**Tracked firefighting robot: product brief**

**Who and why**
- Industrial and municipal brigades, for warehouse, tunnel and tank fires where crews can't stand near the jet.
- Product: a remote-controlled tracked robot with a powered water monitor, lamps and cameras.

**Water**
- 80 L/s from a 10 bar supply; 16 bar test pressure.
- Two DN80 hose lines on G3 threads; the monitor mounts on a DN80 PN16 flange.
- Jet reaction 3.6 kN. The robot must not tip on level ground.
- Aim at least 80° to each side of ahead, and from level to at least 80° up. Side to side within one minute at full flow.

**Driving**
- Drags two filled hoses, 4.6 kN, over advances of 100 m.
- At least 4 km/h, and one hour's driving per charge from the brigades' 48 V chargers.
- Fords 400 mm of water.

**Size and mass**
- Stowed: at most 1,850 long, 1,600 wide and 1,450 mm high.
- At most 900 kg dry, for the trailer.

**Environment and safety**
- Hose spray, smoke, rubble and radiant heat.
- The operator sees ahead, behind and all round.
- Emergency stop on the vehicle, to ISO 13850.

**Making**
- 60 a year, in a steel fabrication and machining shop.
- At most five dedicated moulds or casting tools.
- Works cost below €50,000.

---

**What the jet and the hoses ask**

Two forces size this robot: 3.6 kN from the jet and 4.6 kN from the hoses. I plan on 780 kg dry, or 7.65 kN, and allow 5 g for shocks on anything mounted inside.

The jet settles the layout. Fired level to the side, it tips the robot about one track. With the monitor low in a well in the bow, the level jet lies 811 mm above ground, so it tips with 3.6 × 0.811 = 2.9 kN m. Track centres 605 mm from the middle resist with 7.65 × 0.605 = 4.6 kN m.

Two other layouts lose:
- A monitor on the roof, some 580 mm higher, tips with 5.0 kN m. Its upright nozzle would also reach 1.7 m, over the height limit.
- A narrow robot, 900 mm over the same 230 mm tracks, resists with only 2.6 kN m.

So the robot is 1,440 mm wide. The well's floor is 8 mm plate, because the monitor's flange brings 3.6 × 0.39 = 1.4 kN m into it.

**Getting 80 litres a second through**

Two inlets of 76 mm bore meet in a box manifold at the stern, and one pipe runs forward under the deck. In DN80 the water would move at 16 m/s. In DN100 it moves at 9 m/s, with a third of the velocity head, so I take DN100 in 304 stainless. At 16 bar its 4 mm wall sees 1.6 × 114.3 / 8 = 23 MPa. The manifold's flat walls need 12 mm: 1.6 × 128² / (2 × 12²) = 91 MPa away from the ports. Inside the hull everything is welded, so no threaded joint can leak onto the batteries.

**Aiming**

A level elevation swivel between two 90° elbows would hold the jet 89 + 138 + 89 = 316 mm off the slew axis. That twists the turret with 1.1 kN m, unless more bends loop the water back. I incline the second swivel at 45° instead. Half a turn takes the jet from upright to level, and the jet's line always crosses the swivel's own axis, so the elevation motor works only against friction and the barrel's weight. The slew sees at most 3.6 kN × 150 mm × sin 45° = 382 N m.

The price is that the jet swings 55° sideways at 30° of elevation, so the controller must move both axes together. The elevation swivel runs both ways, so above 8° of elevation the field of fire is even.

Both swivels use the same A356 investment casting, worm and 52-tooth bronze wheel, which saves a casting tool and serves the cost aim. The slew motor gives 30 N m, so the joint gets 30 × 52 × 0.32 = 499 N m. The need is about 427, counting an estimated 45 of friction. At 35 rpm the turret turns 4° a second. The worm's lead angle is 5°, below the friction angle at 0.15, so it holds with the power off, and the motor's spring brake backs it.

The stainless spigots are 95 mm across and bored 80, to keep the full DN80 bore. In the plain tube at the base's mouth the level jet bends the slew spigot to 3,600 × 292 / 41,800 = 25 MPa. The turret turns round it on two 95 × 130 taper roller bearings. I estimate 39 kN on them, which needs checking against the supplier's rating.

A lug on each cover runs in a groove whose ends stop the swivel. That lets a torsion cable cross the slew without a slip ring: 450 mm hangs free between two clips that are at most 321 mm apart.

**Pulling**

The bow corners beside the riser are free, while batteries fill the rear, so the drives go in front. Each side has a 3 kW motor lying along the hull wall and a 38:1 right-angle reducer. The sprocket's 13 teeth at 72 mm pitch give 936 mm a turn, so 3,000 rpm makes 1.23 m/s. The pitch radius is 149 mm, and 341 N m rated on each side gives 4.6 kN together.

That leaves nothing for rolling. With 5% of the weight added, each sprocket needs about 370 N m, 9% over its rating but far below the 680 peak. A larger motor would cure this, at more cost and weight. For 100 m, or 80 seconds, I plan on the overload: the windings then take (370 / 341)² = 1.18 times their rated heat, and the brief asks for no longer pull.

The sprocket runs on its own 50 mm shaft in two taper roller bearings, so track tension stays off the reducer. With 3 kN kept in the track and 4.6 kN of pull on that side alone, 10.6 kN acts 55 mm outside the outer bearing: 583 N m, or 48 MPa in the plain shaft. The brakes hold 16 × 38 / 0.149 = 4.1 kN a side.

**Running over rubble**

Each side has eight axles: four on sprung arms, a nose wheel, two rollers and an idler on a screw. Fixed wheels would be cheaper, but one stone would then lift a whole side. The rear wheel stands 17 mm clear of the track's ground line. Its stiffer spring keeps the track tight and takes up what the other arms let out.

Frame and arm plates are laser-cut S355, welded and then reamed in line. Hubs and axles are turned. The 32 rims are turned aluminium, since steel would add 50 kg of the 120 in hand. The three tyre sizes are moulded. Tracks and dampers are bought.

**Hull and body**

Hull and body are laser-cut and bent steel, welded and powder-coated: mostly 4 and 6 mm plate below and 2 mm DC01 above. A glass-fibre body and canopy would take two moulds. With three for tyres and one for the casting that makes six, against five allowed, so every panel is flat or folded. Two mist heads behind the roof cap wet the robot.

The hull is closed for wading. The lid sits on sponge rubber squeezed from 6 to 4 mm by sleeves at its 20 screws, and glands and a membrane vent stand in the deck at 510 mm.

Two 48 V, 100 Ah packs lie either side of the main pipe, with the motor drivers on a tray above it. Hull, body, canopy and monitor each have a harness with a keyed plug of its own pole count, and the spray hose has a union. With the camera, aerial and spray valve leads unplugged too, each upper unit lifts off.

**Building it**

The pipework is welded and tested on the bench, lowered into the tub, slid 62 mm aft through the stern and welded there. Then come drives and track frames, with the inner wheels only. The track is hooked over the sprocket and pushed onto those wheels, and the outer wheels go on last. With all the wheels on, the 18 mm guide teeth could not pass. Electrics, lid, body, canopy and monitor follow.

**Check against the brief**

- Flow: missed with 10 bar at the couplings. The nozzle passes 80 L/s with 10 bar at its own inlet, and each bar lost before it costs 4 L/s. The loss is to be measured, and a larger nozzle fitted that passes 80 L/s on what is left of the 10 bar, at some cost in reach.
- Connections: met, two hose couplings on G3 threads and a DN80 PN16 flange.
- 16 bar: plain walls at 91 MPa or less, against a yield of about 205; the walls at the ports are to be worked out, and every pipework set to be tested.
- Tipping: met sideways, 4.6 against 2.9 kN m. Firing ahead, the hull leans back until the rear wheels land, by an estimated 4°; to be tested. Fired upright, the jet presses down 412 mm ahead of the front road wheels, so the bow's dip is to be tested too. Neither tips it if its centre of gravity lies at least 194 mm behind the front road wheels and 382 mm ahead of the rear wheels, which has to be worked out. Holding still needs a grip of 0.47 with the jet ahead, and more with it to the side, where it also turns the robot. That grip has to be worked out and tried on wet concrete. If the robot slides, ballast must go in, but all of the 120 kg in hand only brings 0.47 down to 3.6 / 8.83 = 0.41; if it still slides, the pump must give less while the jet points to the side, and the sweep at full flow is missed.
- Aim: met with the jet level and from 8° to upright, 90° each side. Missed between about 1° and 8°: there the jet swings only to the right, so it reaches as little as 60° to the left. The slew's groove must let the turret go 25° further left, for 60 + 25 = 85°, and the spotlamp's bracket and the monitor's plug must move, or the bracket would strike the deck cover and the elevation motor the plug; the cable's loop and the room beside the body are to be checked.
- Full sweep: met with the jet level, 45 s against 60. Above 8° it is missed for a sweep that covers all between: the jet must pass through upright to change sides, which takes it off the fire for up to 42 s, as at 80° up the slew must turn back 170°. With 40 s for the 160° itself that makes 82 s, so the slew motor must be faster, 53 rpm or more.
- Pull: missed as a continuous rating, which advances of 100 m don't need. Over 100 m it is an overload, and motor heating is to be tested; if they overheat, larger motors must go in. It also needs a grip of 0.6, which mud won't give and wet concrete has yet to show; the buyer must say on what ground it counts.
- Speed: met, 4.4 km/h at rated motor speed against 4.
- Driving time: met on nominal capacity. The tracks' 6.1 kW at full pull takes 7.7 kW at an assumed 80% efficiency, and the electrics 0.7: 9.6 kWh / (7.7 + 0.7 kW) = 1.1 h. Aged below 8.4 / 9.6 = 88%, the packs miss it at full pull and must be replaced. Whether the brigades' chargers suit LiFePO4 packs has to be asked.
- Wading: to be tested. The shaft seals, the bow's camera and range sensor, and the lower edge of the stern's fuse hatch lie under water.
- Size: met, 1,644 × 1,440 × 1,270 mm against 1,850 × 1,600 × 1,450. Slewing the monitor takes the length to about 1,730, and tilting the camera the height to 1,310.
- Mass: 780 kg is an estimate, to be weighed.
- Hose spray, smoke, rubble and heat: to be tested.
- View: met in clear air, with fixed cameras front and rear and a pan-tilt head on the roof. Thick smoke blinds them, so a thermal camera must be added.
- Emergency stop: the button opens two contactors in series, and two relays in series for the monitor's motors, and the brakes close. With one of each, a single welded contact would keep the drives or the monitor powered. At every start the controller closes each of the four alone: motor drivers or monitor motors that then answer on their data line betray a welded partner, and the robot stays off. The ISO 13850 assessment is still to do, and must cover the nozzle's actuator and the camera head, which the button leaves powered.
- Tools: met, four against five.
- Cost: not costed; parts and shop hours at 60 a year have to be summed against €50,000 before release. Folded sheet, the shared swivel and bought tracks serve it.

Weak spots still open:
- The drain valve's lever hangs 130 mm above the ground, below the belly, and needs a guard.
- The sprocket's teeth pass the nose wheel's hub by under 8 mm, where stones can jam; a scraper is needed.
- The worm wheels must be cut to order.

The model below still has the old nozzle, slew motor, slew groove, lamp bracket and place for the monitor's plug, and no thermal camera, drain guard or scraper. I won't release it before all of these are changed and the robot has stood its ground with the jet to the side.

design.py (build123d, millimetres) builds the pieces and their assembly, and ends with product, the parts list, where each made piece names the folder of its shop programs. Its other words: bodies: what moves as one, the first standing still; joins: how the copies of a body hold; joints: a tree, each at 0 in the pose drawn; stops: copies that meet at the end of a range; loops: pins that close a linkage; couples: gears, screws, belts and cables; springs: their two ends; cables: drawn only; order: each copy with the way it comes from, and how far; show: about six seconds of the product at work; yearly: how many are made in a year; spec: the ratings, loads, sizes and flows of such a product; drives: what moves each axis; tools: tool points with their payload. Part 1 of 5:

FILE: design.py
"""Tracked firefighting robot. x: to its left, y: to the rear from the bow, z: up."""
import math
from functools import cache

from build123d import *


X, Y, Z = Vector(1, 0, 0), Vector(0, 1, 0), Vector(0, 0, 1)
SIDES = {1: "left", -1: "right"}
CLEARANCE = {3: 3.4, 4: 4.5, 5: 5.5, 6: 6.6, 8: 9, 10: 11, 16: 18}  # holes for screws
CLINCH_HOLE = {5: 6.4, 6: 8.7}
EDGE_BREAK = 0.3  # brushed onto the cut blanks, for the hand and the powder coat

# Hull
HULL_HALF, HULL_LENGTH, BELLY, HULL_TOP = 460, 1385, 175, 510
HULL_WALL, HULL_PLATE = 6, 4
HULL_INSIDE, FLOOR, UNDER_DECK = HULL_HALF - HULL_WALL, BELLY + HULL_PLATE, HULL_TOP - HULL_WALL
BOW_KNUCKLE, BOW_SEAM, BOW_RAKE = 258, 278, 80
STERN_RAKE = 65
WELL_HALF, WELL_DECK, WELL_LENGTH = 292, 400, 250
WELL_PLATE = 8  # it takes the jet's reaction
SHOULDER_FOOT, SHOULDER_RUN = 408, 90
EYE_X, EYE_Z = 112, 322  # range sensor and camera in the bow
NOSE_HALF, NOSE_SLOPE, NOSE_PLATE = 297, 168, 3
NOSE_STUDS = [(x, s) for x in (-240, 240) for s in (35, 85)]  # across, and down the slope
HATCH_HALF, HATCH_FRONT, HATCH_REAR, HATCH_RIM = 398, 410, 1330, 27
LID_PLATE, GASKET, SQUEEZED = 5, 2, 1.6
LID_GASKET, LID_SPACER = 6, (6.4, 10, 4)  # closed-cell sponge, squeezed by a third down to a sleeve at each screw
LID_TOP = HULL_TOP + LID_SPACER[2] + LID_PLATE
LID_SCREWS = [(s * (HATCH_HALF + 14), HATCH_FRONT - 14 + i * 158) for s in SIDES for i in range(7)] + [
    (i * 206, y) for i in (-1, 0, 1) for y in (HATCH_FRONT - 14, HATCH_REAR + 14)]
BODY_SCREWS = [(445, y) for y in (640, 930, 1220)]
TOW_Z = 330  # the tow eyes stand in line with the side walls
STERN_PANEL = {"isolator": (-100, 440, 50), "key": (100, 440, 22), "charge": (230, 440, 30)}  # x, z, thread
FUSE_HATCH_AT, FUSE_HATCH, FUSE_RIM, FUSE_COVER = (-314, 415), (220, 104), 18, 5  # x, z in the stern
FUSE_SCREWS = [(i * 76 - 114, s * 61) for i in range(4) for s in SIDES] + [(s * 119, 0) for s in SIDES]  # from the hatch's middle
FUSE_PLATE, FUSE_PLATE_Y = (254, 100), 1318  # behind the hatch

# Water path, DN100 from two DN80 inlets
PIPE_D, PIPE_WALL, PIPE_Z, PIPE_MITRE = 114.3, 4, 300, 55
MANIFOLD, MANIFOLD_WALL, MANIFOLD_HALF, MANIFOLD_Y = 140, 12, 170, 1250  # sharp-cornered box tube; its flat walls take 16 bar at 90 MPa
MANIFOLD_CORNER, MAIN_PORT, BRANCH_D = 12.5, 106, 14
INLET_X, INLET_D, INLET_BORE, INLET_LENGTH = 100, 88.9, 76.3, 120
G3, G3_PITCH, G_HALF, G_HALF_PITCH = 87.9, 2.309, 20.96, 1.814  # ISO 228 G3 and G1/2
DRAIN_Y, NIPPLE_D, NIPPLE_LENGTH = 175, 25, 95
SPRAY_Z, SPRAY_NIPPLE = 330, 96  # the spray branch leaves through the stern, so that no hose or threaded joint lies in the hull
PIPE_SLIDE = 62  # the pipework is welded and tested on the bench, lowered in this far ahead, and slid aft through the stern
BILGE_X, BILGE_D = 70, 20  # M20 x 1.5
FLANGE_D, FLANGE_PCD, FLANGE_BOLTS, FLANGE_HEIGHT = 200, 160, 8, 20  # DN80 PN16
FLANGE_BORE, RISER_SHORT = PIPE_D + 0.3, 6  # slipped on: the riser ends under its face, and their seam is welded from above

# Track, 230 x 72
TRACK_X, TRACK_WIDTH, TRACK_PITCH, CARCASS, TREAD = 605, 230, 72, 16, 22
GUIDE_HEIGHT, GUIDE_FROM, GUIDE_TO = 18, 35, 50
RUN = CARCASS + TREAD  # height of the track's running face
SPROCKET_AT, SPROCKET_TEETH, SPROCKET_R, SPROCKET_TIP, SPROCKET_PLATE = Vector(167, 306), 13, 141, 154, 20
WHEEL_D = {"Large": 180, "Road": 148, "Small": 110}
WHEEL_FROM, WHEEL_WEB, WHEEL_TO, TYRE = 52, 74, 100, 10
NOSE_WHEEL, FRONT_WHEEL, REAR_WHEEL, IDLER = Vector(217, 129), Vector(372, 128), Vector(1349, 145), Vector(1313, 396)  # the cords' line is 47 pitches long
ROAD_WHEELS = [Vector(712 + i * 335, RUN + WHEEL_D["Road"] / 2) for i in range(2)]
ROLLERS = [Vector(355, 415), Vector(738, 415)]
HUB_D, HUB_HALF, HUB_SHOULDER = 64, 50, 33
WHEEL_BEARING = (25, 52, 15)  # 6205-2RS
SEAT_GRIP = 0.02  # N7: a seat is this much smaller than its bearing

# Suspension, as (y, z) in the side view
FRAME_GAP, FRAME_PLATE, ARM_GAP, ARM_PLATE = 41, 8, 29, 10  # gaps from the track's middle
PIVOTS_Z, ARM_LENGTH, ARM_EYE = (215, 215, 260), 265, Vector(223, 42)
FRONT_PIVOT, FRONT_ARM_EYE = Vector(275, 178), Vector(110, 59)
PIN_D, BUSH_D, PIN_FLOAT = 12, 14, 0.7
DAMPER_LENGTH, DAMPER_SEAT, SPRING_D = 175, 28, 54
DAMPER_ANGLES = (64, 90, 90, 133)
# The rear wheel stands clear of the ground: its stiffer spring keeps 3 kN in the track, and takes up what the other arms let out.
DAMPERS = {"Damper": (36, 10, 9, 6), "Rear damper": (22, 8, 10, 5)}  # bump, droop, the spring's wire and working coils
ARM_DAMPERS = ("Damper", "Damper", "Damper", "Rear damper")
FRAME_RIB, RIB_WIDE = [(200, 208), (326, 303), (985, 303)], 24
OUTRIGGERS = [Vector(550, 322), Vector(880, 322), Vector(1105, 345)]
TUBE_WIDE, TUBE_HIGH, TUBE_WALL, FOOT_PLATE = 80, 40, 4, 12
FOOT_BOLTS = [Vector(a * 30, b * 40) for a in SIDES for b in SIDES]
ADJUSTER_Y, FORK_LENGTH, FORK_BOLTS, IDLER_TRAVEL = 1000, 230, (190, 140), (-40, 25)
BLOCK_HIGH, BLOCK_THICK = 50, 20

# Track drive, measured outward from the hull's wall
SHAFT_D, SHAFT_FROM, SHAFT_TO = 50, -110, 172
DRIVE_BEARING, DRIVE_BEARINGS_AT = (50, 80, 20), (-8, 80)  # 32010
DRIVE_PILOT, DRIVE_PCD, DRIVE_FLANGE, SPROCKET_PCD, SPROCKET_BORE, SPROCKET_FLANGE = 100, 145, 14, 105, 80, 12
DRIVE_KEY, DRIVE_KEYS_AT = (14, 9, 56, 5.5), (-65, 138)  # DIN 6885 A: width, height, length, depth of its seat
REDUCER_RATIO, MOTOR_X, MOTOR_FACE, MOTOR_LENGTH, MOTOR_SQUARE, MOTOR_BOLTS = 38, 375, 135, 215, 130, 103

# Body
SKIN = 2
BODY_FRONT, BODY_REAR, BODY_HALF, BODY_FOOT = 252, 1370, 588, 470
BODY_NOSE, BODY_TAPER, BODY_CORNER, BODY_KNUCKLE = 570, 400, 1272, 590
NOTCH_HALF, NOTCH_REAR = 257, 322
DECK_FRONT, DECK_RISE = 694, 3
DOOR_FRONT, DOOR_REAR, DOOR_FOOT, DOOR_LAP, DOOR_PLATE = 770, 1228, 598, 7, 3
LOCK_AT, HINGE_Z = (797, 654), (622, 702)
DOOR_RIB, HINGE_POST = (20, 404, 3), 6  # they take a push on the open door
VISOR_X, VISOR_HALF, HEADLAMP_Z, HEADLAMP_SCREWS = 388, 126, 630, 88
CARRIER_SCREWS = [(0, 55), (0, -97)]  # from the headlamp's middle
COVER_Y, COVER_HALF, COVER_LENGTH, COVER_HIGH, COVER_SCREWS = 416, 265, 152, 20, 205
ANTENNA_AT = (556, 1246)
MONITOR_SOCKET = (54, 640)  # x, z in the back of the notch
REAR_PANEL = {"stop": (-220, 660, 22.3), "valve": (-120, 580, 16.2), "camera": (0, 690, 30.2)}  # x, z, hole

# Canopy
ROOF, CANOPY_REAR, CANOPY_HALF, CANOPY_LEAN, CANOPY_CORNER = 978, 1335, 505, 8, 1205
PRONG_TIP, PRONG_INSIDE, BROW_Y, FLANK_FOOT, RIDGE = (400, 375), 335, 502, 560, (375, 1090)
TOWER_FRONT, TOWER_HALF, TOWER_TAIL = 783, 196, (320, 1080)
CAP_OUTLINE, CAP_TOP, CAP_INSET = [(194, 786), (284, 1003), (284, 1180)], 1013, 42
CLEATS_Y = (580, 1180)
LIGHT_BAR_Z, LIGHT_BAR_SCREWS = 912, 178
SIDE_LAMP_Y, SIDE_LAMP_SCREWS = 1190, 62
SPRAY_AT, BEACON_AT = (150, 1280), (130, 1085)  # the spray heads stand behind the roof cap
SPRAY_TOE, SPRAY_RISE = 15, 15  # their 120 degree cones of mist point forward over roof, hood, monitor and tracks
TEE_Z = 830  # in the canopy's back
CAMERA_Y, CAMERA_PCD, PLINTH, CAMERA_TILT = 965, 156, 26, 168

# Monitor. A swivel's sizes run along its axis from the spigot's shoulder.
MONITOR_Y, MONITOR_AZIMUTH, SWIVEL_SLANT = 110, -25, 45
FLANGE_STUD = (16, 40)  # DIN 938 M16: screwed in, standing out
BASE_FLANGE, BASE_HEIGHT, BASE_NECK, BASE_WAIST, BASE_DRUM = 18, 97, 55, 120, 172  # the neck leaves room for a ring spanner on the nuts
SPIGOT_D, SPIGOT_BORE, SPIGOT_COLLAR, SPIGOT_SHOULDER = 95, 80, 10, 103  # the full DN80 bore
SPIGOT_CIRCLIP, CIRCLIP_SLOT = (91.5, 3, 9.4, 8.6, 9.6), 3.15  # DIN 471 95 x 3: groove, thickness, lug, back and gap
SOCKETS = {"slew": (66, 24, 16), "elevation": (31, 15, 10)}  # a spigot's length in its socket; depth and thread of its lock screws
LOCK_ANGLES, DOG_D, DOG_FLOOR = (90, 180, 270), {10: 7, 16: 12}, SPIGOT_D / 2 - 4.5  # the lock screws, their dog points, and the radius these reach
RING_GROOVE, RING_LEAD = (SPIGOT_D + 4.85, 4), (1.8, 2.5)  # for an O-ring 95 x 3: its groove, and the 20 degree lead-in on the spigot
SWIVEL_D, SWIVEL_FACE, SWIVEL_BACK, SWIVEL_CAVITY, SWIVEL_RELIEF = 166, 4, 96, 140, 122
SWIVEL_KNEE, SWIVEL_NECK = 56, 118  # where the housing's cone begins; the small end of housing and collar, with a land for the elbow's fillet weld
COVER_FLOOR, COVER_PILOT, COVER_SINK = 8, 18, (11, 6.2)  # the screws' heads lie flush in counterbores
SWIVEL_BEARING, SWIVEL_BEARINGS_AT = (95, 130, 23), (0, 47)  # 32919, face to face
SEAL_BORE, SEALS_AT, WEEP_D = SPIGOT_D + 0.4, (76.5, 85), 2.5  # two O-rings with a weep hole between them; the nose runs 0.25 clear all round
SWIVEL_PCD, SWIVEL_SCREW_ANGLES = 152, (30, 90, 150, 210, 330)
# The slanted swivel swings the jet to the right on its way down from upright, and to the left the other way round.
SWIVEL_RANGES = {"slew": (-180 - MONITOR_AZIMUTH, -MONITOR_AZIMUTH), "elevation": (-135, 180)}
LUG_AT, LUG_SWEEP, LUG_R, LUG_WIDE, LUG_HIGH = 90, 20, 60, 14, 9  # on each cover; it runs in a groove whose ends stop the swivel
MODULE, WHEEL_TEETH, WHEEL_FACE, WORM_D, WORM_HALF, BACKLASH = 2.5, 52, 22, 28, 22, 0.28
LEAD_ANGLE, WORM_LEAD, WHEEL_PITCH_R = math.atan(MODULE / WORM_D), round(math.pi * MODULE, 3), MODULE * WHEEL_TEETH / 2
WORM_Y, WORM_Z, WORM_TUBE, WORM_TAIL, WORM_PAD = -WHEEL_PITCH_R - WORM_D / 2, 35, 56, -67, 76
WORM_BEARING, WORM_BEARINGS_AT = (15, 35, 11.75), (-58, 58.25)  # 30202, face to face
SHIM = 0.5  # behind one bearing of each pair, chosen to take up their end play
WORM_CAP_PCD, CAP_FLANGE, GEAR_MOTOR_BOLTS = 46, 7, 52
WORM_SEAL = (15, 24, 7)
SWIVEL_KEY, SWIVEL_KEY_ANGLES = (8, 7, 22, 4), (0, 180)
ELBOW_D, ELBOW_WALL, ELBOW_R = 101.6, 8.1, 88.9  # 3 1/2 inch butt-weld elbow, short radius
COLLAR, OUTLET_PLAIN, OUTLET_THREAD, NOZZLE_STROKE = 32, 18, 24, 24
SPOTLAMP_AT, SPOTLAMP_AIM, SPOTLAMP_SCREWS = (120, 172, 712), 14, 42
JUNCTION_AT, JUNCTION_SCREWS, JUNCTION_TILT = (-108, 730), 66, 20
# The monitor's lead, a PUR torsion cable, crosses the slew as a service loop that hangs in the well between two P-clips.
MONITOR_LEAD_D, DECK_CLIP_SCREW = 12, (194, 266)
CLIP_PAD, CLIP_PAD_WIDE, CLIP_Z, CLIP_DIP = 92, 18, 20, 45  # on the housing's back: from the axis to the pad's face, its width, the screw's height and the lead's fall
LOOP_SAG, LOOP_WAY = (128, 202, 422), (-3, 2, -2)  # where the loop hangs as drawn, on its way behind the base

# Electrics
BATTERY_X, BATTERY_Y, BATTERY_SIZE, POLE_AT, RAIL = 205, 885, (270, 490, 235), (50, -200), 12
BATTERY_SCREWS = [(x, y) for x in (-85, 85) for y in (-260, 260)]
TRAY_Z, TRAY_PLATE, TRAY_Y = 365, 5, 445
TRAY_POSTS = [(s * x, y) for s in SIDES for x, y in ((110, 455), (210, 578))]
DRIVER_AT, CONVERTER_AT, CONTACTOR_AT = (205, 420), (70, 365), (55, 530)
TRAY_UNITS = [*[("Motor driver", s * DRIVER_AT[0], DRIVER_AT[1], 105) for s in SIDES], ("Converter 24 V", -CONVERTER_AT[0], CONVERTER_AT[1], 58), ("Converter 12 V", *CONVERTER_AT, 58),
              *[("Contactor", s * CONTACTOR_AT[0], CONTACTOR_AT[1], 38) for s in SIDES]]  # x, y, and half the screws' distance
LID_UNITS = [("Radio", 270, 1080, 70), ("Video encoder", 270, 840, 70)]
FUSE_UNITS = [("Main fuse", 25, 44, 52), ("Converter fuse", 25, -64, 35), ("Charge diode", -25, 52, 35), ("Charge fuse", -25, -42, 35)]  # up and across from the hatch's middle
GLAND_PITCH, GLAND_Y = 45, 352
DECK_GLANDS = {name: (GLAND_PITCH * i, GLAND_Y) for name, i in {"range": -3, "24 V": -2, "drivers": -1, "contactor": 0, "12 V": 2, "camera": 3}.items()}  # ahead of the lid, which no cable ties down
GLAND_D, SMALL_GLAND_D = 25, 16
VENT_AT, VENT_D = Vector(GLAND_PITCH, GLAND_Y), 25  # the hull's breather, in the row of glands under the body
FEED_D = 9  # the board's 24 V feed: 6 x 1.5 mm2 for 105 C, three cores to each pole
BOARD_AT, BOARD_SIZE, BOARD_STANDOFF = Vector(-200, 860), (180, 120, 1.6), 12  # behind the right door
BOX, BOX_WALL, BOX_BOSS, BOX_COVER, BOX_ENTRY_Z = (330, 230, 110), 4, 8, 6, 80  # the board's enclosure
BOX_FEET = [Vector(a * (BOX[0] / 2 + 10), b * 85) for a in SIDES for b in SIDES]
BOX_POSTS = [(a * (BOX[0] / 2 - 8), b * (BOX[1] / 2 - 8)) for a in SIDES for b in SIDES]
BOX_SOCKETS = {"Hull": (-50, -BOX[1] / 2, -Y), "Monitor": (50, -BOX[1] / 2, -Y), "Body": (-BOX[0] / 2, -10, -X), "Canopy": (-BOX[0] / 2, 45, -X)}  # x, y, and the way it faces
POLES = {"Hull": 16, "Monitor": 12, "Body": 8, "Canopy": 14}  # no two harnesses share a size of plug, on the box or on the board
BOARD_HOLES = [(x, y) for x in (-84, 0, 84) for y in (-54, 54)]
BOARD_PLUGS = {"24 V": (-68, -50), "Hull": (-26, -50), "Monitor": (54, -50), "Body": (-50, 50), "Canopy": (26, 50), "Radio": (68, 50)}


def at(point, z=Z, x=None):
    """A place with its z, and its x if that matters, along the given ways."""
    return Plane(origin=point, z_dir=z, x_dir=x if x is not None else (Y if abs(Vector(z).normalized().X) > 0.999 else X - Vector(z).normalized() * Vector(z).normalized().X)).location


def polar(radius, degrees):
    return Vector(radius, 0).rotate(Axis.Z, degrees)


def bearing_of(vector):
    return math.degrees(math.atan2(vector.Y, vector.X))


def circle_of(diameter, count, start=0):
    return [polar(diameter / 2, start + i * 360 / count) for i in range(count)]


def spot(place, x=0, y=0, z=0):
    return (place * Pos(x, y, z)).position


def axis_of(place, x=0, y=0, z=1):
    return spot(place, x, y, z) - place.position


def both_sides(half):
    """A whole outline from its half at +x."""
    return [*half, *[(-p[0], *p[1:]) for p in map(tuple, reversed(half))]]


def through(a, b, c):
    """The plane through three points, facing up and outward."""
    normal = (Vector(b) - Vector(a)).cross(Vector(c) - Vector(a))
    return Plane(origin=a, z_dir=normal if normal.dot(Vector(1, 0, 1)) > 0 else -normal)


def meet(*planes):
    """The corner where three planes meet."""
    (a, b, c), (u, v, w) = [p.z_dir for p in planes], [p.z_dir.dot(p.origin) for p in planes]
    return (b.cross(c) * u + c.cross(a) * v + a.cross(b) * w) / a.dot(b.cross(c))


def x_is(x):
    return Plane.YZ.offset(x)


def y_is(y):
    return Plane.XZ.offset(-y)


def z_is(z):
    return Plane.XY.offset(z)


def facet(points):
    return Face(Wire.make_polygon([Vector(p) for p in points]))


def section(points):
    """Half the section of a turned piece, as a face to revolve about z. Points: (diameter, z) or (diameter, z, chamfer)."""
    plain, corners = [Vector(p[0] / 2, 0, p[1]) for p in points], []
    for i, p in enumerate(points):
        ends = (plain[i - 1], plain[(i + 1) % len(points)]) if len(p) > 2 else ()
        corners += [plain[i] + (end - plain[i]).normalized() * p[2] for end in ends] or [plain[i]]
    return facet(corners)


def folded(facets, thickness, toward, folds=None, radius=None, reliefs=()):
    """Bent sheet from the flat facets of one of its faces. The metal lies on the first facet's side `toward`.
    folds: pairs of facets with a bend between them, a chain if left out; other shared edges are left as seams to weld.
    reliefs: corners where two bends meet, which are cut away."""
    facets, radius, seam = [[Vector(p) for p in f] for f in facets], radius or thickness, 0.25
    folds = folds or [(i, i + 1) for i in range(len(facets) - 1)]
    rims = [list(zip(f, f[1:] + f[:1])) for f in facets]
    windings = [sum((a.cross(b) for a, b in rim), Vector()).normalized() for rim in rims]
    normals = {0: windings[0] * math.copysign(1, windings[0].dot(Vector(toward)))}
    faces, bends = [facet(f) for f in facets], []

    def shared(i, j):
        for a, b in rims[i]:
            for c, d in rims[j]:
                if min((a - c).length + (b - d).length, (a - d).length + (b - c).length) < 1e-4:
                    return a, b, windings[i].cross(b - a).normalized(), windings[j].cross(d - c).normalized()

    def set_back(i, a, b, inward, depth):
        convex = all((q - p).cross(s - q).dot(windings[i]) > -1e-6 for (p, q), (_, s) in zip(rims[i], rims[i][1:] + rims[i][:1]))
        past = (b - a).normalized() * (100 if convex else 1)
        faces[i] = faces[i].cut(facet([a - past - inward, b + past - inward, b + past + inward * depth, a - past + inward * depth])).faces()[0]

    for i, j in folds:
        a, b, into_i, into_j = shared(i, j)
        normals[j] = into_j.cross(into_i.cross(normals[i]))
        angle = normals[i].get_angle(normals[j])
        inside = into_j.dot(normals[i]) > 0
        depth = (radius + thickness * inside) * math.tan(math.radians(angle / 2))
        set_back(i, a, b, into_i, depth)
        set_back(j, a, b, into_j, depth)
        bends.append((i, j, a, b, a + into_i * depth, a + into_j * depth, angle, radius + thickness if inside else -radius))
    for i in range(len(facets)):
        for j in range(i):
            if (i, j) not in folds and (j, i) not in folds and (edge := shared(i, j)):
                set_back(i, *edge[:3], seam)
                set_back(j, *edge[:2], edge[3], seam)
    for corner in reliefs:
        for i in [i for i, f in enumerate(facets) if corner in f]:
            faces[i] = faces[i].cut(Face(Wire.make_circle(1.5 * thickness, Plane(corner, z_dir=normals[i])))).faces()[0]
    solids = [Solid.extrude(face, normals[i] * thickness) for i, face in enumerate(faces)]
    for i, j, a, b, start_i, start_j, angle, reach in bends:
        along = (b - a).normalized()
        spans = [[(Vector(v) - start).dot(along) for v in faces[k].vertices() if (Vector(v) - start).cross(along).length < 1e-4] for k, start in ((i, start_i), (j, start_j))]
        p, q = start_i + along * max(map(min, spans)), start_i + along * min(map(max, spans))
        edge = facet([p, q, q + normals[i] * thickness, p + normals[i] * thickness])
        solids.append(Solid.revolve(edge, angle, Axis(p + normals[i] * reach, normals[i].cross(normals[j]))))
    return solids[0].fuse(*solids[1:], tol=1e-5).clean()


def strip(profile, x0, x1):
    """Facets of a sheet that runs from x0 to x1, bent along a line of (y, z)."""
    return [[(x0, *a), (x1, *a), (x1, *b), (x0, *b)] for a, b in zip(profile, profile[1:])]


def tray(outline, inset, height):
    """Facets of a shallow lid over a convex outline: its top, then its sloping rims."""
    foot = [Vector(*p) for p in outline]
    walls = [through(a, b, a + Z.cross(b - a).normalized() * inset + Z * height) for a, b in zip(foot, foot[1:] + foot[:1])]
    top = [meet(walls[i - 1], walls[i], z_is(height)) for i in range(len(foot))]
    return [top] + [[foot[i - 1], foot[i], top[i], top[i - 1]] for i in range(len(foot))]


def holes(plane, points, diameter, depth=8):
    """Round holes through a wall that lies within depth of the plane."""
    add([Solid.make_cylinder(diameter / 2, 2 * depth, Plane(plane.from_local_coords(Vector(p)) - plane.z_dir * depth, z_dir=plane.z_dir)) for p in points], mode=Mode.SUBTRACT)


def opening_edges(faces):
    return [edge for face in faces for wire in face.inner_wires() for edge in wire.edges()]


def rod(diameter, start, end, mode=Mode.ADD):
    way = Vector(end) - Vector(start)
    add(Solid.make_cylinder(diameter / 2, way.length, Plane(origin=start, z_dir=way)), mode=mode)


def block(x0, x1, y0, y1, z0, z1, radius=0, about=Axis.Z, mode=Mode.ADD):
    box = Solid.make_box(x1 - x0, y1 - y0, z1 - z0, Plane((x0, y0, z0)))
    add(box.fillet(radius, box.edges().filter_by(about)) if radius else box, mode=mode)


# Places that follow from the sizes
DRIVE_SCREWS, SPROCKET_SCREWS = circle_of(DRIVE_PCD, 6), circle_of(SPROCKET_PCD, 6, 30)
FLANGE_SCREWS, CAMERA_SCREWS = circle_of(FLANGE_PCD, FLANGE_BOLTS, 180 / FLANGE_BOLTS), circle_of(CAMERA_PCD, 4, 45)
SWIVEL_SCREWS = [polar(SWIVEL_PCD / 2, angle) for angle in SWIVEL_SCREW_ANGLES]
GLACIS = Plane(origin=(0, 0, BOW_KNUCKLE), x_dir=-X, z_dir=(0, BELLY - BOW_KNUCKLE, -BOW_RAKE))  # its y runs down the slope
STERN = y_is(HULL_LENGTH)
DECK = Plane(origin=(0, BODY_FRONT, DECK_FRONT), x_dir=X, z_dir=Z.rotate(Axis.X, DECK_RISE))  # the underside
CANOPY_FOOT = DECK.offset(SKIN + 0.3)
FLANK = Plane(origin=(CANOPY_HALF, 0, 710), x_dir=Y, z_dir=X.rotate(Axis.Y, -CANOPY_LEAN))
TIP, PEAK, HEEL = meet(CANOPY_FOOT, x_is(PRONG_TIP[0]), y_is(PRONG_TIP[1])), Vector(*RIDGE, ROOF), meet(CANOPY_FOOT, FLANK, y_is(FLANK_FOOT))
HOOD = through(TIP, PEAK, PEAK + X)
KNEE = meet(through(TIP, HEEL, PEAK), FLANK, y_is(RIDGE[1]))
BEVEL = through(PEAK, KNEE, PEAK + Y)
CREASE = [meet(FLANK, y_is(CANOPY_CORNER), plane) for plane in (CANOPY_FOOT, BEVEL)]
QUARTER = through(*CREASE, CREASE[0] + Vector(-32, CANOPY_REAR - CANOPY_CORNER, 0))
TAIL = [meet(QUARTER, y_is(CANOPY_REAR), CANOPY_FOOT), meet(QUARTER, y_is(CANOPY_REAR), BEVEL), Vector(RIDGE[0], CANOPY_REAR, ROOF)]
SIDE_LAMP = Plane(origin=meet(BEVEL, y_is(SIDE_LAMP_Y), x_is(432)), x_dir=Y, z_dir=BEVEL.z_dir).offset(SKIN)
CLEATS = [meet(DECK.offset(SKIN), FLANK.offset(SKIN), y_is(y)) for y in CLEATS_Y]
CLEAT_REACH = 18
CHINE = through((BODY_FOOT, 0, HULL_TOP + SKIN), (BODY_HALF, 0, BODY_KNUCKLE), (BODY_HALF, 1, BODY_KNUCKLE))
TAPER = through((BODY_NOSE, BODY_FRONT, 0), (BODY_HALF, BODY_TAPER, 0), (BODY_HALF, BODY_TAPER, 1))
PIVOTS = [FRONT_PIVOT] + [Vector(w.X - math.sqrt(ARM_LENGTH**2 - (z - w.Y) ** 2), z) for w, z in zip((*ROAD_WHEELS, REAR_WHEEL), PIVOTS_Z)]
SPRUNG_WHEELS = [FRONT_WHEEL, *ROAD_WHEELS, REAR_WHEEL]
ARM_ANGLES = [bearing_of(w - p) for w, p in zip(SPRUNG_WHEELS, PIVOTS)]
LOWER_EYES = [p + e.rotate(Axis.Z, a) for p, e, a in zip(PIVOTS, (FRONT_ARM_EYE, ARM_EYE, ARM_EYE, ARM_EYE), ARM_ANGLES)]
UPPER_EYES = [e + polar(DAMPER_LENGTH, a) for e, a in zip(LOWER_EYES, DAMPER_ANGLES)]


def on_deck(x, y):
    return meet(DECK, x_is(x), y_is(y))


def deck_xy(x, y):
    return x, DECK.to_local_coords(on_deck(x, y)).Y


# ---------------------------------------------------------------- Hull
def make_hull_side():
    with BuildPart() as side:
        with BuildSketch():
            Polygon((0, BOW_KNUCKLE), (BOW_RAKE, BELLY), (HULL_LENGTH - STERN_RAKE, BELLY), (HULL_LENGTH, BELLY + STERN_RAKE), (HULL_LENGTH, UNDER_DECK),
                    (WELL_LENGTH, UNDER_DECK), (WELL_LENGTH, HULL_TOP), (SHOULDER_RUN, HULL_TOP), (0, SHOULDER_FOOT), align=None)
            with Locations(SPROCKET_AT):
                Circle(DRIVE_PILOT / 2, mode=Mode.SUBTRACT)
                with Locations(*DRIVE_SCREWS):
                    Circle(CLEARANCE[10] / 2, mode=Mode.SUBTRACT)
            with Locations(*OUTRIGGERS), Locations(*FOOT_BOLTS):
                Circle(CLEARANCE[10] / 2, mode=Mode.SUBTRACT)
        extrude(amount=HULL_WALL)
    return side.part


def make_hull_tub():
    line = [(0, BOW_SEAM), (0, BOW_KNUCKLE), (BOW_RAKE, BELLY), (HULL_LENGTH - STERN_RAKE, BELLY), (HULL_LENGTH, BELLY + STERN_RAKE), (HULL_LENGTH, UNDER_DECK)]
    with BuildPart() as tub:
        add(folded(strip(line, -HULL_INSIDE, HULL_INSIDE), HULL_PLATE, Y))
        holes(GLACIS, NOSE_STUDS, CLEARANCE[6])
        with BuildSketch(z_is(BELLY)), Locations((0, DRAIN_Y - PIPE_SLIDE / 2)):
            SlotCenterToCenter(PIPE_SLIDE, NIPPLE_D + 1, rotation=90)
        extrude(amount=HULL_PLATE, mode=Mode.SUBTRACT)
        holes(z_is(BELLY), [(BILGE_X, DRAIN_Y)], BILGE_D + 6)
        holes(STERN, [(s * INLET_X, PIPE_Z) for s in SIDES], INLET_D + 0.4)
        for x, z, d in [(0, SPRAY_Z, NIPPLE_D), *STERN_PANEL.values()]:
            holes(STERN, [(x, z)], d + 0.4)
        with BuildSketch(STERN), Locations(FUSE_HATCH_AT):
            RectangleRounded(*FUSE_HATCH, 12)
            with Locations(*FUSE_SCREWS):
                Circle(5 / 2)  # M5
        extrude(amount=HULL_PLATE, mode=Mode.SUBTRACT)
    return tub.part


def make_belly_plate():  # it closes the slot of the drain nipple, and takes the bilge plug
    with BuildPart() as plate:
        with BuildSketch():
            with Locations((BILGE_X / 2, -PIPE_SLIDE / 2)):
                RectangleRounded(BILGE_X + 50, PIPE_SLIDE + 50, 12)
            Circle(NIPPLE_D / 2 + 0.2, mode=Mode.SUBTRACT)
            with Locations((BILGE_X, 0)):
                Circle(BILGE_D / 2, mode=Mode.SUBTRACT)  # M20 x 1.5
        extrude(amount=WELL_PLATE)
    return plate.part


def make_bow_plate():
    with BuildPart() as bow:
        with BuildSketch():
            Polygon(*both_sides([(HULL_INSIDE, BOW_SEAM), (HULL_INSIDE, SHOULDER_FOOT), (WELL_HALF, SHOULDER_FOOT), (WELL_HALF, WELL_DECK)]), align=None)
            with Locations((EYE_X, EYE_Z), (-EYE_X, EYE_Z)):
                Circle(30 / 2, mode=Mode.SUBTRACT)  # M30 x 1.5
        extrude(amount=HULL_PLATE)
    return bow.part


def make_well():
    with BuildPart() as well:
        add(folded(strip([(HULL_PLATE, WELL_DECK), (WELL_LENGTH, WELL_DECK), (WELL_LENGTH, UNDER_DECK)], -WELL_HALF, WELL_HALF), WELL_PLATE, -Z, radius=1.5 * WELL_PLATE))
        holes(z_is(WELL_DECK), [(0, MONITOR_Y)], PIPE_D + 1.7, 2 * WELL_PLATE)
    return well.part


def make_cheek():
    slope = (HULL_TOP - SHOULDER_FOOT) / SHOULDER_RUN
    with BuildPart() as cheek:
        with BuildSketch():
            Polygon((HULL_PLATE, WELL_DECK - HULL_PLATE), (WELL_LENGTH, WELL_DECK - HULL_PLATE), (WELL_LENGTH, HULL_TOP), (SHOULDER_RUN, HULL_TOP),
                    (HULL_PLATE, SHOULDER_FOOT + HULL_PLATE * slope), align=None)
        extrude(amount=HULL_PLATE)
    return cheek.part


def make_shoulder():
    line = [(HULL_PLATE, SHOULDER_FOOT), (SHOULDER_RUN + 2, HULL_TOP - HULL_PLATE), (WELL_LENGTH, HULL_TOP - HULL_PLATE)]
    with BuildPart() as shoulder:
        add(folded(strip(line, 0, HULL_INSIDE - WELL_HALF - HULL_PLATE), HULL_PLATE, Z))
    return shoulder.part


def hatch_outline(rim):
    with BuildSketch() as outline:
        with Locations((0, (HATCH_FRONT + HATCH_REAR) / 2)):
            RectangleRounded(2 * (HATCH_HALF + rim), HATCH_REAR - HATCH_FRONT + 2 * rim, 15)
    return outline.sketch


def hull_deck_blank():
    with BuildPart() as deck:
        with BuildSketch():
            Polygon(*both_sides([(HULL_HALF, WELL_LENGTH), (HULL_HALF, HULL_LENGTH)]), align=None)
            add(hatch_outline(0), mode=Mode.SUBTRACT)
            with Locations(*LID_SCREWS, *both_sides(BODY_SCREWS)):
                Circle(6 / 2, mode=Mode.SUBTRACT)  # M6
            with Locations(*DECK_GLANDS.values()):
                Circle(SMALL_GLAND_D / 2, mode=Mode.SUBTRACT)  # M16 x 1.5
            with Locations(VENT_AT):
                Circle(VENT_D / 2, mode=Mode.SUBTRACT)  # M25 x 1.5
            with Locations(DECK_CLIP_SCREW):
                Circle(5 / 2, mode=Mode.SUBTRACT)  # M5
        extrude(amount=HULL_WALL)
    return deck.part


def make_hull_deck():
    with BuildPart() as deck:
        add(hull_deck_blank())
        chamfer(deck.faces().sort_by(Axis.Z)[-1].outer_wire().edges(), EDGE_BREAK)
    return deck.part


def make_lid_gasket():
    with BuildPart() as gasket:
        with BuildSketch():
            add(hatch_outline(HATCH_RIM))
            add(hatch_outline(0), mode=Mode.SUBTRACT)
            with Locations(*LID_SCREWS):
                Circle((LID_SPACER[1] - 0.3) / 2, mode=Mode.SUBTRACT)  # it grips the sleeves
        extrude(amount=LID_GASKET)
    return gasket.part


def make_lid():
    with BuildPart() as lid:
        with BuildSketch():
            add(hatch_outline(HATCH_RIM))
            with Locations(*LID_SCREWS):
                Circle(CLEARANCE[6] / 2, mode=Mode.SUBTRACT)
            with Locations(*[(x, y + s * half) for _, x, y, half in LID_UNITS for s in SIDES], *[BOARD_AT + foot for foot in BOX_FEET]):
                Circle(5 / 2, mode=Mode.SUBTRACT)  # M5
        extrude(amount=LID_PLATE)
    return lid.part


def fuse_hatch_plate(thickness, opening):
    with BuildPart() as plate:
        with BuildSketch():
            RectangleRounded(*[size + 2 * FUSE_RIM for size in FUSE_HATCH], 12)
            if opening:
                RectangleRounded(*FUSE_HATCH, 12, mode=Mode.SUBTRACT)
            with Locations(*FUSE_SCREWS):
                Circle(CLEARANCE[5] / 2, mode=Mode.SUBTRACT)
        extrude(amount=thickness)
    return plate.part


def make_fuse_cover():
    return fuse_hatch_plate(FUSE_COVER, opening=False)


def make_fuse_gasket():
    return fuse_hatch_plate(GASKET, opening=True)


def make_fuse_plate():
    """From the hatch's middle: x up, y across."""
    with BuildPart() as plate:
        with BuildSketch():
            with Locations((0, -HULL_INSIDE - FUSE_HATCH_AT[0])):
                Rectangle(*FUSE_PLATE[::-1], align=(Align.CENTER, Align.MIN))
            with Locations(*[(x, y + s * half) for _, x, y, half in FUSE_UNITS for s in SIDES]):
                Circle(5 / 2, mode=Mode.SUBTRACT)  # M5
        extrude(amount=-HULL_WALL)
    return plate.part


def nose_plate_blank():
    foot = GLACIS.from_local_coords((0, NOSE_SLOPE))
    with BuildPart() as nose:
        add(folded(strip([(0, BOW_SEAM), (0, BOW_KNUCKLE), (foot.Y, foot.Z)], -NOSE_HALF, NOSE_HALF), NOSE_PLATE, -Y, radius=2 * HULL_PLATE))
        with BuildSketch(GLACIS), Locations((0, 115)):
            RectangleRounded(200, 88, 3)
        extrude(amount=NOSE_PLATE, mode=Mode.SUBTRACT)
        holes(GLACIS, NOSE_STUDS, 6)
    return nose.part


def make_nose_plate():
    with BuildPart() as nose:
        add(nose_plate_blank())
        slope, lip = (nose.faces().filter_by(plane).sort_by(Axis(plane.origin, plane.z_dir))[-1] for plane in (GLACIS, y_is(0)))
        knuckle = nose.faces().filter_by(GeomType.CYLINDER).sort_by(SortBy.AREA)[-1]
        rim = [edge for face in (slope, knuckle, lip) for edge in face.outer_wire().edges()]
        window = slope.inner_wires().sort_by(SortBy.LENGTH)[-1]
        chamfer([edge for edge in rim if rim.count(edge) == 1] + window.edges(), EDGE_BREAK)
    return nose.part


def make_tow_eye():
    with BuildPart() as eye:
        with BuildSketch() as outline:
            Polygon((0, -50), (85, -30), (85, 30), (0, 50), align=None)
            fillet(outline.vertices().group_by(Axis.X)[-1], 28)
            with Locations((50, 0)):
                Circle(30 / 2, mode=Mode.SUBTRACT)
        extrude(amount=FOOT_PLATE / 2, both=True)
    return eye.part


def make_battery_rail():
    with BuildPart() as rail:
        with BuildSketch():
            RectangleRounded(720, 60, 5)
            with Locations(*[(s * BATTERY_X + x, 0) for s in SIDES for x, y in BATTERY_SCREWS if y > 0]):
                Circle(8 / 2, mode=Mode.SUBTRACT)  # M8
        extrude(amount=RAIL)
    return rail.part


def make_tray_post():
    length = TRAY_Z - FLOOR
    with BuildPart() as post:
        revolve(section([(0, 0), (25, 0), (25, length, 1), (8, length), (8, length - 16), (0, length - 16)]))  # M8
    return post.part


def make_tray():
    with BuildPart() as plate:
        with BuildSketch():
            with Locations((0, TRAY_Y)):
                RectangleRounded(570, 310, 12)
            with Locations(*TRAY_POSTS):
                Circle(CLEARANCE[8] / 2, mode=Mode.SUBTRACT)
            with Locations(*[(x, y + s * half) for _, x, y, half in TRAY_UNITS for s in SIDES]):
                Circle(5 / 2, mode=Mode.SUBTRACT)  # M5
        extrude(amount=TRAY_PLATE)
    return plate.part


# ---------------------------------------------------------------- Water path
RISER_LENGTH = WELL_DECK + FLANGE_HEIGHT - RISER_SHORT - PIPE_Z - PIPE_MITRE
MITRE_LENGTH = PIPE_MITRE * math.sqrt(2)
MAIN_LENGTH = MANIFOLD_Y - MANIFOLD / 2 - MONITOR_Y - PIPE_MITRE
MITRE = 22.5


def mitred_pipe(length, start, end):
    """DN100 pipe along z; its ends lean by start and end degrees, longer toward +x for a negative start and a positive end."""
    with BuildPart() as pipe:
        with BuildSketch(z_is(-PIPE_D)):
            Circle(PIPE_D / 2)
            Circle(PIPE_D / 2 - PIPE_WALL, mode=Mode.SUBTRACT)
        extrude(amount=length + 2 * PIPE_D)
        split(bisect_by=Plane((0, 0, 0), z_dir=Z.rotate(Axis.Y, -start)), keep=Keep.TOP)
        split(bisect_by=Plane((0, 0, length), z_dir=Z.rotate(Axis.Y, -end)), keep=Keep.BOTTOM)
    return pipe.part


def make_riser():
    return mitred_pipe(RISER_LENGTH, 0, MITRE)


def make_pipe_mitre():
    return mitred_pipe(MITRE_LENGTH, -MITRE, MITRE)


def make_main_pipe():
    with BuildPart() as pipe:
        add(mitred_pipe(MAIN_LENGTH, -MITRE, 0))
        holes(x_is(PIPE_D / 2), [(0, DRAIN_Y - MONITOR_Y - PIPE_MITRE)], BRANCH_D)  # the drain
    return pipe.part


def make_manifold():
    with BuildPart() as manifold:
        with BuildSketch(Plane.YZ):
            RectangleRounded(MANIFOLD, MANIFOLD, MANIFOLD_CORNER)
            RectangleRounded(MANIFOLD - 2 * MANIFOLD_WALL, MANIFOLD - 2 * MANIFOLD_WALL, MANIFOLD_CORNER - MANIFOLD_WALL, mode=Mode.SUBTRACT)
        extrude(amount=MANIFOLD_HALF, both=True)
        holes(y_is(-MANIFOLD / 2), [(0, 0)], MAIN_PORT, 2 * MANIFOLD_WALL)
        holes(y_is(MANIFOLD / 2), [(s * INLET_X, 0) for s in SIDES], INLET_BORE, 2 * MANIFOLD_WALL)
        holes(y_is(MANIFOLD / 2), [(0, SPRAY_Z - PIPE_Z)], BRANCH_D, 2 * MANIFOLD_WALL)  # the spray branch
    return manifold.part


def make_manifold_end():
    with BuildPart() as end:
        with BuildSketch():
            RectangleRounded(MANIFOLD - MANIFOLD_WALL, MANIFOLD - MANIFOLD_WALL, MANIFOLD_CORNER - MANIFOLD_WALL / 2)
        extrude(amount=MANIFOLD_WALL)
    return end.part


def make_inlet():
    with BuildPart() as inlet:  # G3 at its free end
        revolve(section([(INLET_BORE, 0), (INLET_D, 0), (INLET_D, INLET_LENGTH - 30), (84, INLET_LENGTH - 30), (84, INLET_LENGTH - 25), (G3, INLET_LENGTH - 25),
                         (G3, INLET_LENGTH, 1.5), (INLET_BORE, INLET_LENGTH, 0.5)]))
    return inlet.part


def nipple(length):
    with BuildPart() as part:  # G1/2 at its free end
        revolve(section([(13, 0), (NIPPLE_D, 0), (NIPPLE_D, length - 16), (18, length - 16), (18, length - 12), (G_HALF, length - 12), (G_HALF, length, 1.2), (13, length)]))
    return part.part


def make_drain_nipple():
    return nipple(NIPPLE_LENGTH)


def make_spray_nipple():
    return nipple(SPRAY_NIPPLE)


def make_deck_flange():
    with BuildPart() as flange:
        revolve(section([(FLANGE_BORE, 0, 1), (FLANGE_D, 0), (FLANGE_D, FLANGE_HEIGHT, 1), (FLANGE_BORE, FLANGE_HEIGHT, 0.5)]))
        holes(Plane.XY, FLANGE_SCREWS, 16, FLANGE_HEIGHT)  # M16
    return flange.part


# ---------------------------------------------------------------- Running gear
def make_frame_plate():
    post = HUB_D / 2 + 3
    (front, rear), ear = ROLLERS, UPPER_EYES[1]
    top = [(NOSE_WHEEL.X - post, NOSE_WHEEL.Y), (NOSE_WHEEL.X - post, 215), (front.X - post, 314), (front.X - post, front.Y), (front.X + post, front.Y), (front.X + post + 14, 352),
           (ear.X - 45, 352), (rear.X - post, ear.Y + 36), (rear.X - post, rear.Y), (rear.X + post, rear.Y),
           (rear.X + post + 14, 352), (925, 352), (975, 427), (1218, 427), (1218, 362), (1232, 342), (1232, 310)]
    bosses = [(p.X + dy, z) for p in reversed(PIVOTS[1:]) for dy, z in ((34, 293), (17, p.Y - 20), (-17, p.Y - 20), (-40, 293))]
    with BuildPart() as plate:
        with BuildSketch() as outline:
            Polygon(*top, *bosses, (345, 277), (FRONT_PIVOT.X + 21, FRONT_PIVOT.Y + 10), (FRONT_PIVOT.X + 15, FRONT_PIVOT.Y - 18), (NOSE_WHEEL.X + post, NOSE_WHEEL.Y), align=None)
            fillet([v for v in outline.vertices() if all((Vector(v) - hub).length > HUB_D for hub in (NOSE_WHEEL, *ROLLERS))], 10)
            with Locations(NOSE_WHEEL, *ROLLERS):
                Circle(HUB_D / 2 + 0.15, mode=Mode.SUBTRACT)  # saddles for the hubs
            with Locations(*PIVOTS, *UPPER_EYES):
                Circle(PIN_D / 2, mode=Mode.SUBTRACT)
            first, last = IDLER.X - FORK_BOLTS[0] + IDLER_TRAVEL[0], IDLER.X - FORK_BOLTS[1] + IDLER_TRAVEL[1]
            with Locations(((first + last) / 2, IDLER.Y)):
                SlotCenterToCenter(last - first, 10.4, mode=Mode.SUBTRACT)
        extrude(amount=FRAME_PLATE / 2, both=True)
    return plate.part


def frame_rib_blank():
    return folded(strip(FRAME_RIB, -RIB_WIDE / 2, RIB_WIDE / 2), HULL_PLATE, Z)


def make_frame_rib():
    with BuildPart() as rib:
        add(frame_rib_blank())
        chamfer(rib.faces().filter_by(Axis.X).edges(), EDGE_BREAK)  # either side may face out
    return rib.part


OUTRIGGER_LENGTH = TRACK_X - FRAME_GAP - FRAME_PLATE - HULL_HALF - FOOT_PLATE


def box_tube(length):
    with BuildPart() as tube:
        with BuildSketch():
            RectangleRounded(TUBE_WIDE, TUBE_HIGH, 2 * TUBE_WALL)
            RectangleRounded(TUBE_WIDE - 2 * TUBE_WALL, TUBE_HIGH - 2 * TUBE_WALL, TUBE_WALL, mode=Mode.SUBTRACT)
        extrude(amount=length)
    return tube.part


def make_outrigger():
    return box_tube(OUTRIGGER_LENGTH)


def make_frame_tie():
    return box_tube(2 * FRAME_GAP)


def make_foot():
    with BuildPart() as foot:
        with BuildSketch():
            RectangleRounded(100, 110, 10)
            Circle(12 / 2, mode=Mode.SUBTRACT)  # vents the outrigger while it is welded
            with Locations(*FOOT_BOLTS):
                Circle(10 / 2, mode=Mode.SUBTRACT)  # M10
        extrude(amount=FOOT_PLATE)
    return foot.part

def link(a, radius_a, b, radius_b):
    """The four-sided face between the tangents of two circles."""
    turn, way = math.degrees(math.acos((radius_a - radius_b) / (b - a).length)), bearing_of(b - a)
    return facet([a + polar(radius_a, way - turn), b + polar(radius_b, way - turn), b + polar(radius_b, way + turn), a + polar(radius_a, way + turn)])


def arm_plate(length, eye):
    ends = [(Vector(0, 0), 19), (eye, 17), (Vector(length, 0), HUB_D / 2 + 10)]
    with BuildPart() as plate:
        with BuildSketch():
            for centre, radius in ends:
                with Locations(centre):
                    Circle(radius)
            add([link(*ends[i - 1], *ends[i]) for i in range(3)])
            with Locations((length, 0)):
                Circle(HUB_D / 2 + 0.15, mode=Mode.SUBTRACT)
            Circle(BUSH_D / 2, mode=Mode.SUBTRACT)
            with Locations(eye):
                Circle(PIN_D / 2, mode=Mode.SUBTRACT)
        extrude(amount=ARM_PLATE / 2, both=True)
    return plate.part


def make_arm_plate():
    return arm_plate(ARM_LENGTH, ARM_EYE)


def make_front_arm_plate():
    return arm_plate((FRONT_WHEEL - FRONT_PIVOT).length, FRONT_ARM_EYE)


FORK_GAP = FRAME_GAP - ARM_PLATE - 0.3  # play for sliding, which the clamp bolts take up


def make_fork_plate():
    with BuildPart() as plate:
        with BuildSketch():
            Circle(HUB_D / 2 + 10)
            Rectangle(FORK_LENGTH, BLOCK_HIGH, align=(Align.MAX, Align.CENTER))
            Circle(HUB_D / 2 + 0.15, mode=Mode.SUBTRACT)
            with Locations(*[(-y, 0) for y in FORK_BOLTS]):
                Circle(10 / 2, mode=Mode.SUBTRACT)  # M10
        extrude(amount=ARM_PLATE / 2, both=True)
    return plate.part


def cross_block(half, hole):
    with BuildPart() as part:
        with BuildSketch():
            Rectangle(2 * half, BLOCK_HIGH)
            Circle(hole / 2, mode=Mode.SUBTRACT)
        extrude(amount=BLOCK_THICK)
    return part.part


def make_adjuster_block():
    return cross_block(FRAME_GAP, 16.25)


def make_adjuster_nut():
    return cross_block(FORK_GAP, 16)  # M16


HUB_SEAT = WHEEL_BEARING[1] - SEAT_GRIP


def make_hub():
    seat = HUB_SEAT
    outside = [(HUB_D, HUB_HALF, 1), (HUB_D, 16), (44, 16)]  # the waist clears the sprocket's teeth
    inside = [(34, HUB_SHOULDER - 4), (45, HUB_SHOULDER - 4), (45, HUB_SHOULDER), (seat, HUB_SHOULDER), (seat, HUB_HALF, 0.8)]
    half = inside + outside
    with BuildPart() as hub:
        revolve(section(half + [(d, -z, *c) for d, z, *c in reversed(half)]))
    return hub.part


def make_axle():
    journal, end = WHEEL_BEARING[0], WHEEL_WEB - 1
    half = [(0, end - 22), (10, end - 22), (10, end), (journal, end, 1), (journal, HUB_SHOULDER), (30, HUB_SHOULDER, 0.5)]  # M10 in each end
    with BuildPart() as axle:
        revolve(section(half + [(d, -z, *c) for d, z, *c in reversed(half)]))
    return axle.part


LARGE_RIM_WINDOWS = (48, 26, 60, 60)  # radius, width, start and sweep of the first of three


def rim(size):
    outside, boss = WHEEL_D[size] - 2 * TYRE, HUB_SHOULDER + WHEEL_BEARING[2]
    dish = outside - 16
    with BuildPart() as part:
        revolve(section([(25.03, boss, 0.5), (32, boss), (32, WHEEL_FROM), (outside, WHEEL_FROM, 1), (outside, WHEEL_TO, 1), (dish, WHEEL_TO, 2), (dish, WHEEL_WEB, 4), (25.03, WHEEL_WEB, 0.5)]))
        if size == "Large":
            radius, width, start, angle = LARGE_RIM_WINDOWS
            with BuildSketch(z_is(WHEEL_FROM)), PolarLocations(0, 3):
                SlotArc(Edge.make_circle(radius, start_angle=start, end_angle=start + angle), width)
            extrude(amount=WHEEL_WEB - WHEEL_FROM, mode=Mode.SUBTRACT)
    return part.part


def tyre(size):
    outside = WHEEL_D[size]
    with BuildPart() as part:
        revolve(section([(outside - 2 * TYRE, WHEEL_FROM), (outside, WHEEL_FROM), (outside, WHEEL_TO), (outside - 2 * TYRE, WHEEL_TO)]))
        fillet([e for e in part.edges().filter_by(GeomType.CIRCLE) if e.radius > outside / 2 - 1], 3)
    return part.part


def make_large_rim():
    return rim("Large")


def make_road_rim():
    return rim("Road")


def make_small_rim():
    return rim("Small")


def make_large_tyre():
    return tyre("Large")


def make_road_tyre():
    return tyre("Road")


def make_small_tyre():
    return tyre("Small")


CAP_SEAT = 20


def make_wheel_cap():
    with BuildPart() as cap:
        revolve(section([(CLEARANCE[10], 0), (52, 0, 0.5), (52, 31, 2), (18, 31, 0.5), (18, CAP_SEAT), (CLEARANCE[10], CAP_SEAT)]))
    return cap.part


def clevis_pin(grip):
    d, groove = PIN_D - 0.05, grip + PIN_FLOAT  # groove for DIN 471 12 x 1
    with BuildPart() as pin:
        revolve(section([(0, 2.5), (18, 2.5, 0.5), (18, 0), (d, 0), (d, -groove), (11.5, -groove), (11.5, -groove - 1.1), (d, -groove - 1.1), (d, -groove - 2.5, 0.5), (0, -groove - 2.5)]))
    return pin.part


def make_frame_pin():
    return clevis_pin(2 * (FRAME_GAP + FRAME_PLATE))


def make_arm_pin():
    return clevis_pin(2 * (ARM_GAP + ARM_PLATE))


# ---------------------------------------------------------------- Track drive
SPROCKET_FROM = TRACK_X - HULL_HALF - SPROCKET_PLATE / 2
HUB_FROM, HUB_TO = DRIVE_BEARINGS_AT[1] + DRIVE_BEARING[2], SHAFT_TO + 2


HOUSING_D, HOUSING_GROOVE = 174, (160, 3, 1.55)  # the O-ring's groove, outside the bolts: inner diameter, width, depth


def bearing_housing_blank():
    seat, (inner, outer) = DRIVE_BEARING[1] - SEAT_GRIP, (DRIVE_BEARINGS_AT[0] + DRIVE_BEARING[2], DRIVE_BEARINGS_AT[1])
    pilot, end = DRIVE_PILOT - 0.06, HUB_FROM + 12
    return section([(seat, -12, 1), (pilot, -12, 1), (pilot, 0), (HOUSING_D, 0, 1), (HOUSING_D, DRIVE_FLANGE, 1),
                    (110, DRIVE_FLANGE, 3), (110, end, 2), (seat, end, 1), (seat, outer), (72, outer), (72, inner), (seat, inner)])


def make_bearing_housing():
    d, width, depth = HOUSING_GROOVE
    with BuildPart() as housing:
        revolve(bearing_housing_blank())
        revolve(section([(d, 0), (d + 2 * width, 0), (d + 2 * width, depth), (d, depth)]), mode=Mode.SUBTRACT)
        holes(Plane.XY, DRIVE_SCREWS, CLEARANCE[10], DRIVE_FLANGE)
    return housing.part


SPACER_LENGTH = DRIVE_BEARINGS_AT[1] - DRIVE_BEARINGS_AT[0] - DRIVE_BEARING[2]


def make_bearing_spacer():  # faced to suit, it sets the taper rollers' preload when the end bolt is tight
    with BuildPart() as spacer:
        revolve(section([(SHAFT_D + 0.3, 0, 0.5), (59, 0, 0.5), (59, SPACER_LENGTH, 0.5), (SHAFT_D + 0.3, SPACER_LENGTH, 0.5)]))
    return spacer.part


def keyseat(plane, key):
    width, _, length, depth = key
    with BuildSketch(plane) as seat:
        SlotOverall(length, width)
    extrude(seat.sketch, amount=depth, both=True, mode=Mode.SUBTRACT)


def make_drive_shaft():
    collar = DRIVE_BEARINGS_AT[0]
    with BuildPart() as shaft:
        revolve(section([(0, SHAFT_FROM), (SHAFT_D, SHAFT_FROM, 1), (SHAFT_D, collar - 10), (58, collar - 10, 0.5), (58, collar, 0.5), (SHAFT_D, collar), (SHAFT_D, SHAFT_TO, 1),
                         (16, SHAFT_TO), (16, SHAFT_TO - 30), (0, SHAFT_TO - 30)]))  # M16
        for z in DRIVE_KEYS_AT:
            keyseat(Plane((SHAFT_D / 2, 0, z), x_dir=Z, z_dir=X), DRIVE_KEY)
    return shaft.part


HUB_BORE, HUB_KEYWAY, SEAL_LAND = SHAFT_D + 0.03, SHAFT_D / 2 + 3.8, (65, 14)


def make_sprocket_hub():
    bore, pilot, (land, length) = HUB_BORE, SPROCKET_BORE - 0.3, SEAL_LAND
    with BuildPart() as hub:
        revolve(section([(bore, HUB_FROM, 1), (land, HUB_FROM, 1), (land, HUB_FROM + length), (76, HUB_FROM + length, 1), (76, SPROCKET_FROM - SPROCKET_FLANGE), (130, SPROCKET_FROM - SPROCKET_FLANGE, 1), (130, SPROCKET_FROM, 1),
                         (pilot, SPROCKET_FROM), (pilot, HUB_TO, 1), (bore, HUB_TO, 1)]))
        block(0, HUB_KEYWAY, -DRIVE_KEY[0] / 2, DRIVE_KEY[0] / 2, HUB_FROM, HUB_TO, mode=Mode.SUBTRACT)
        holes(z_is(SPROCKET_FROM), SPROCKET_SCREWS, 10, SPROCKET_FLANGE)  # M10
    return hub.part
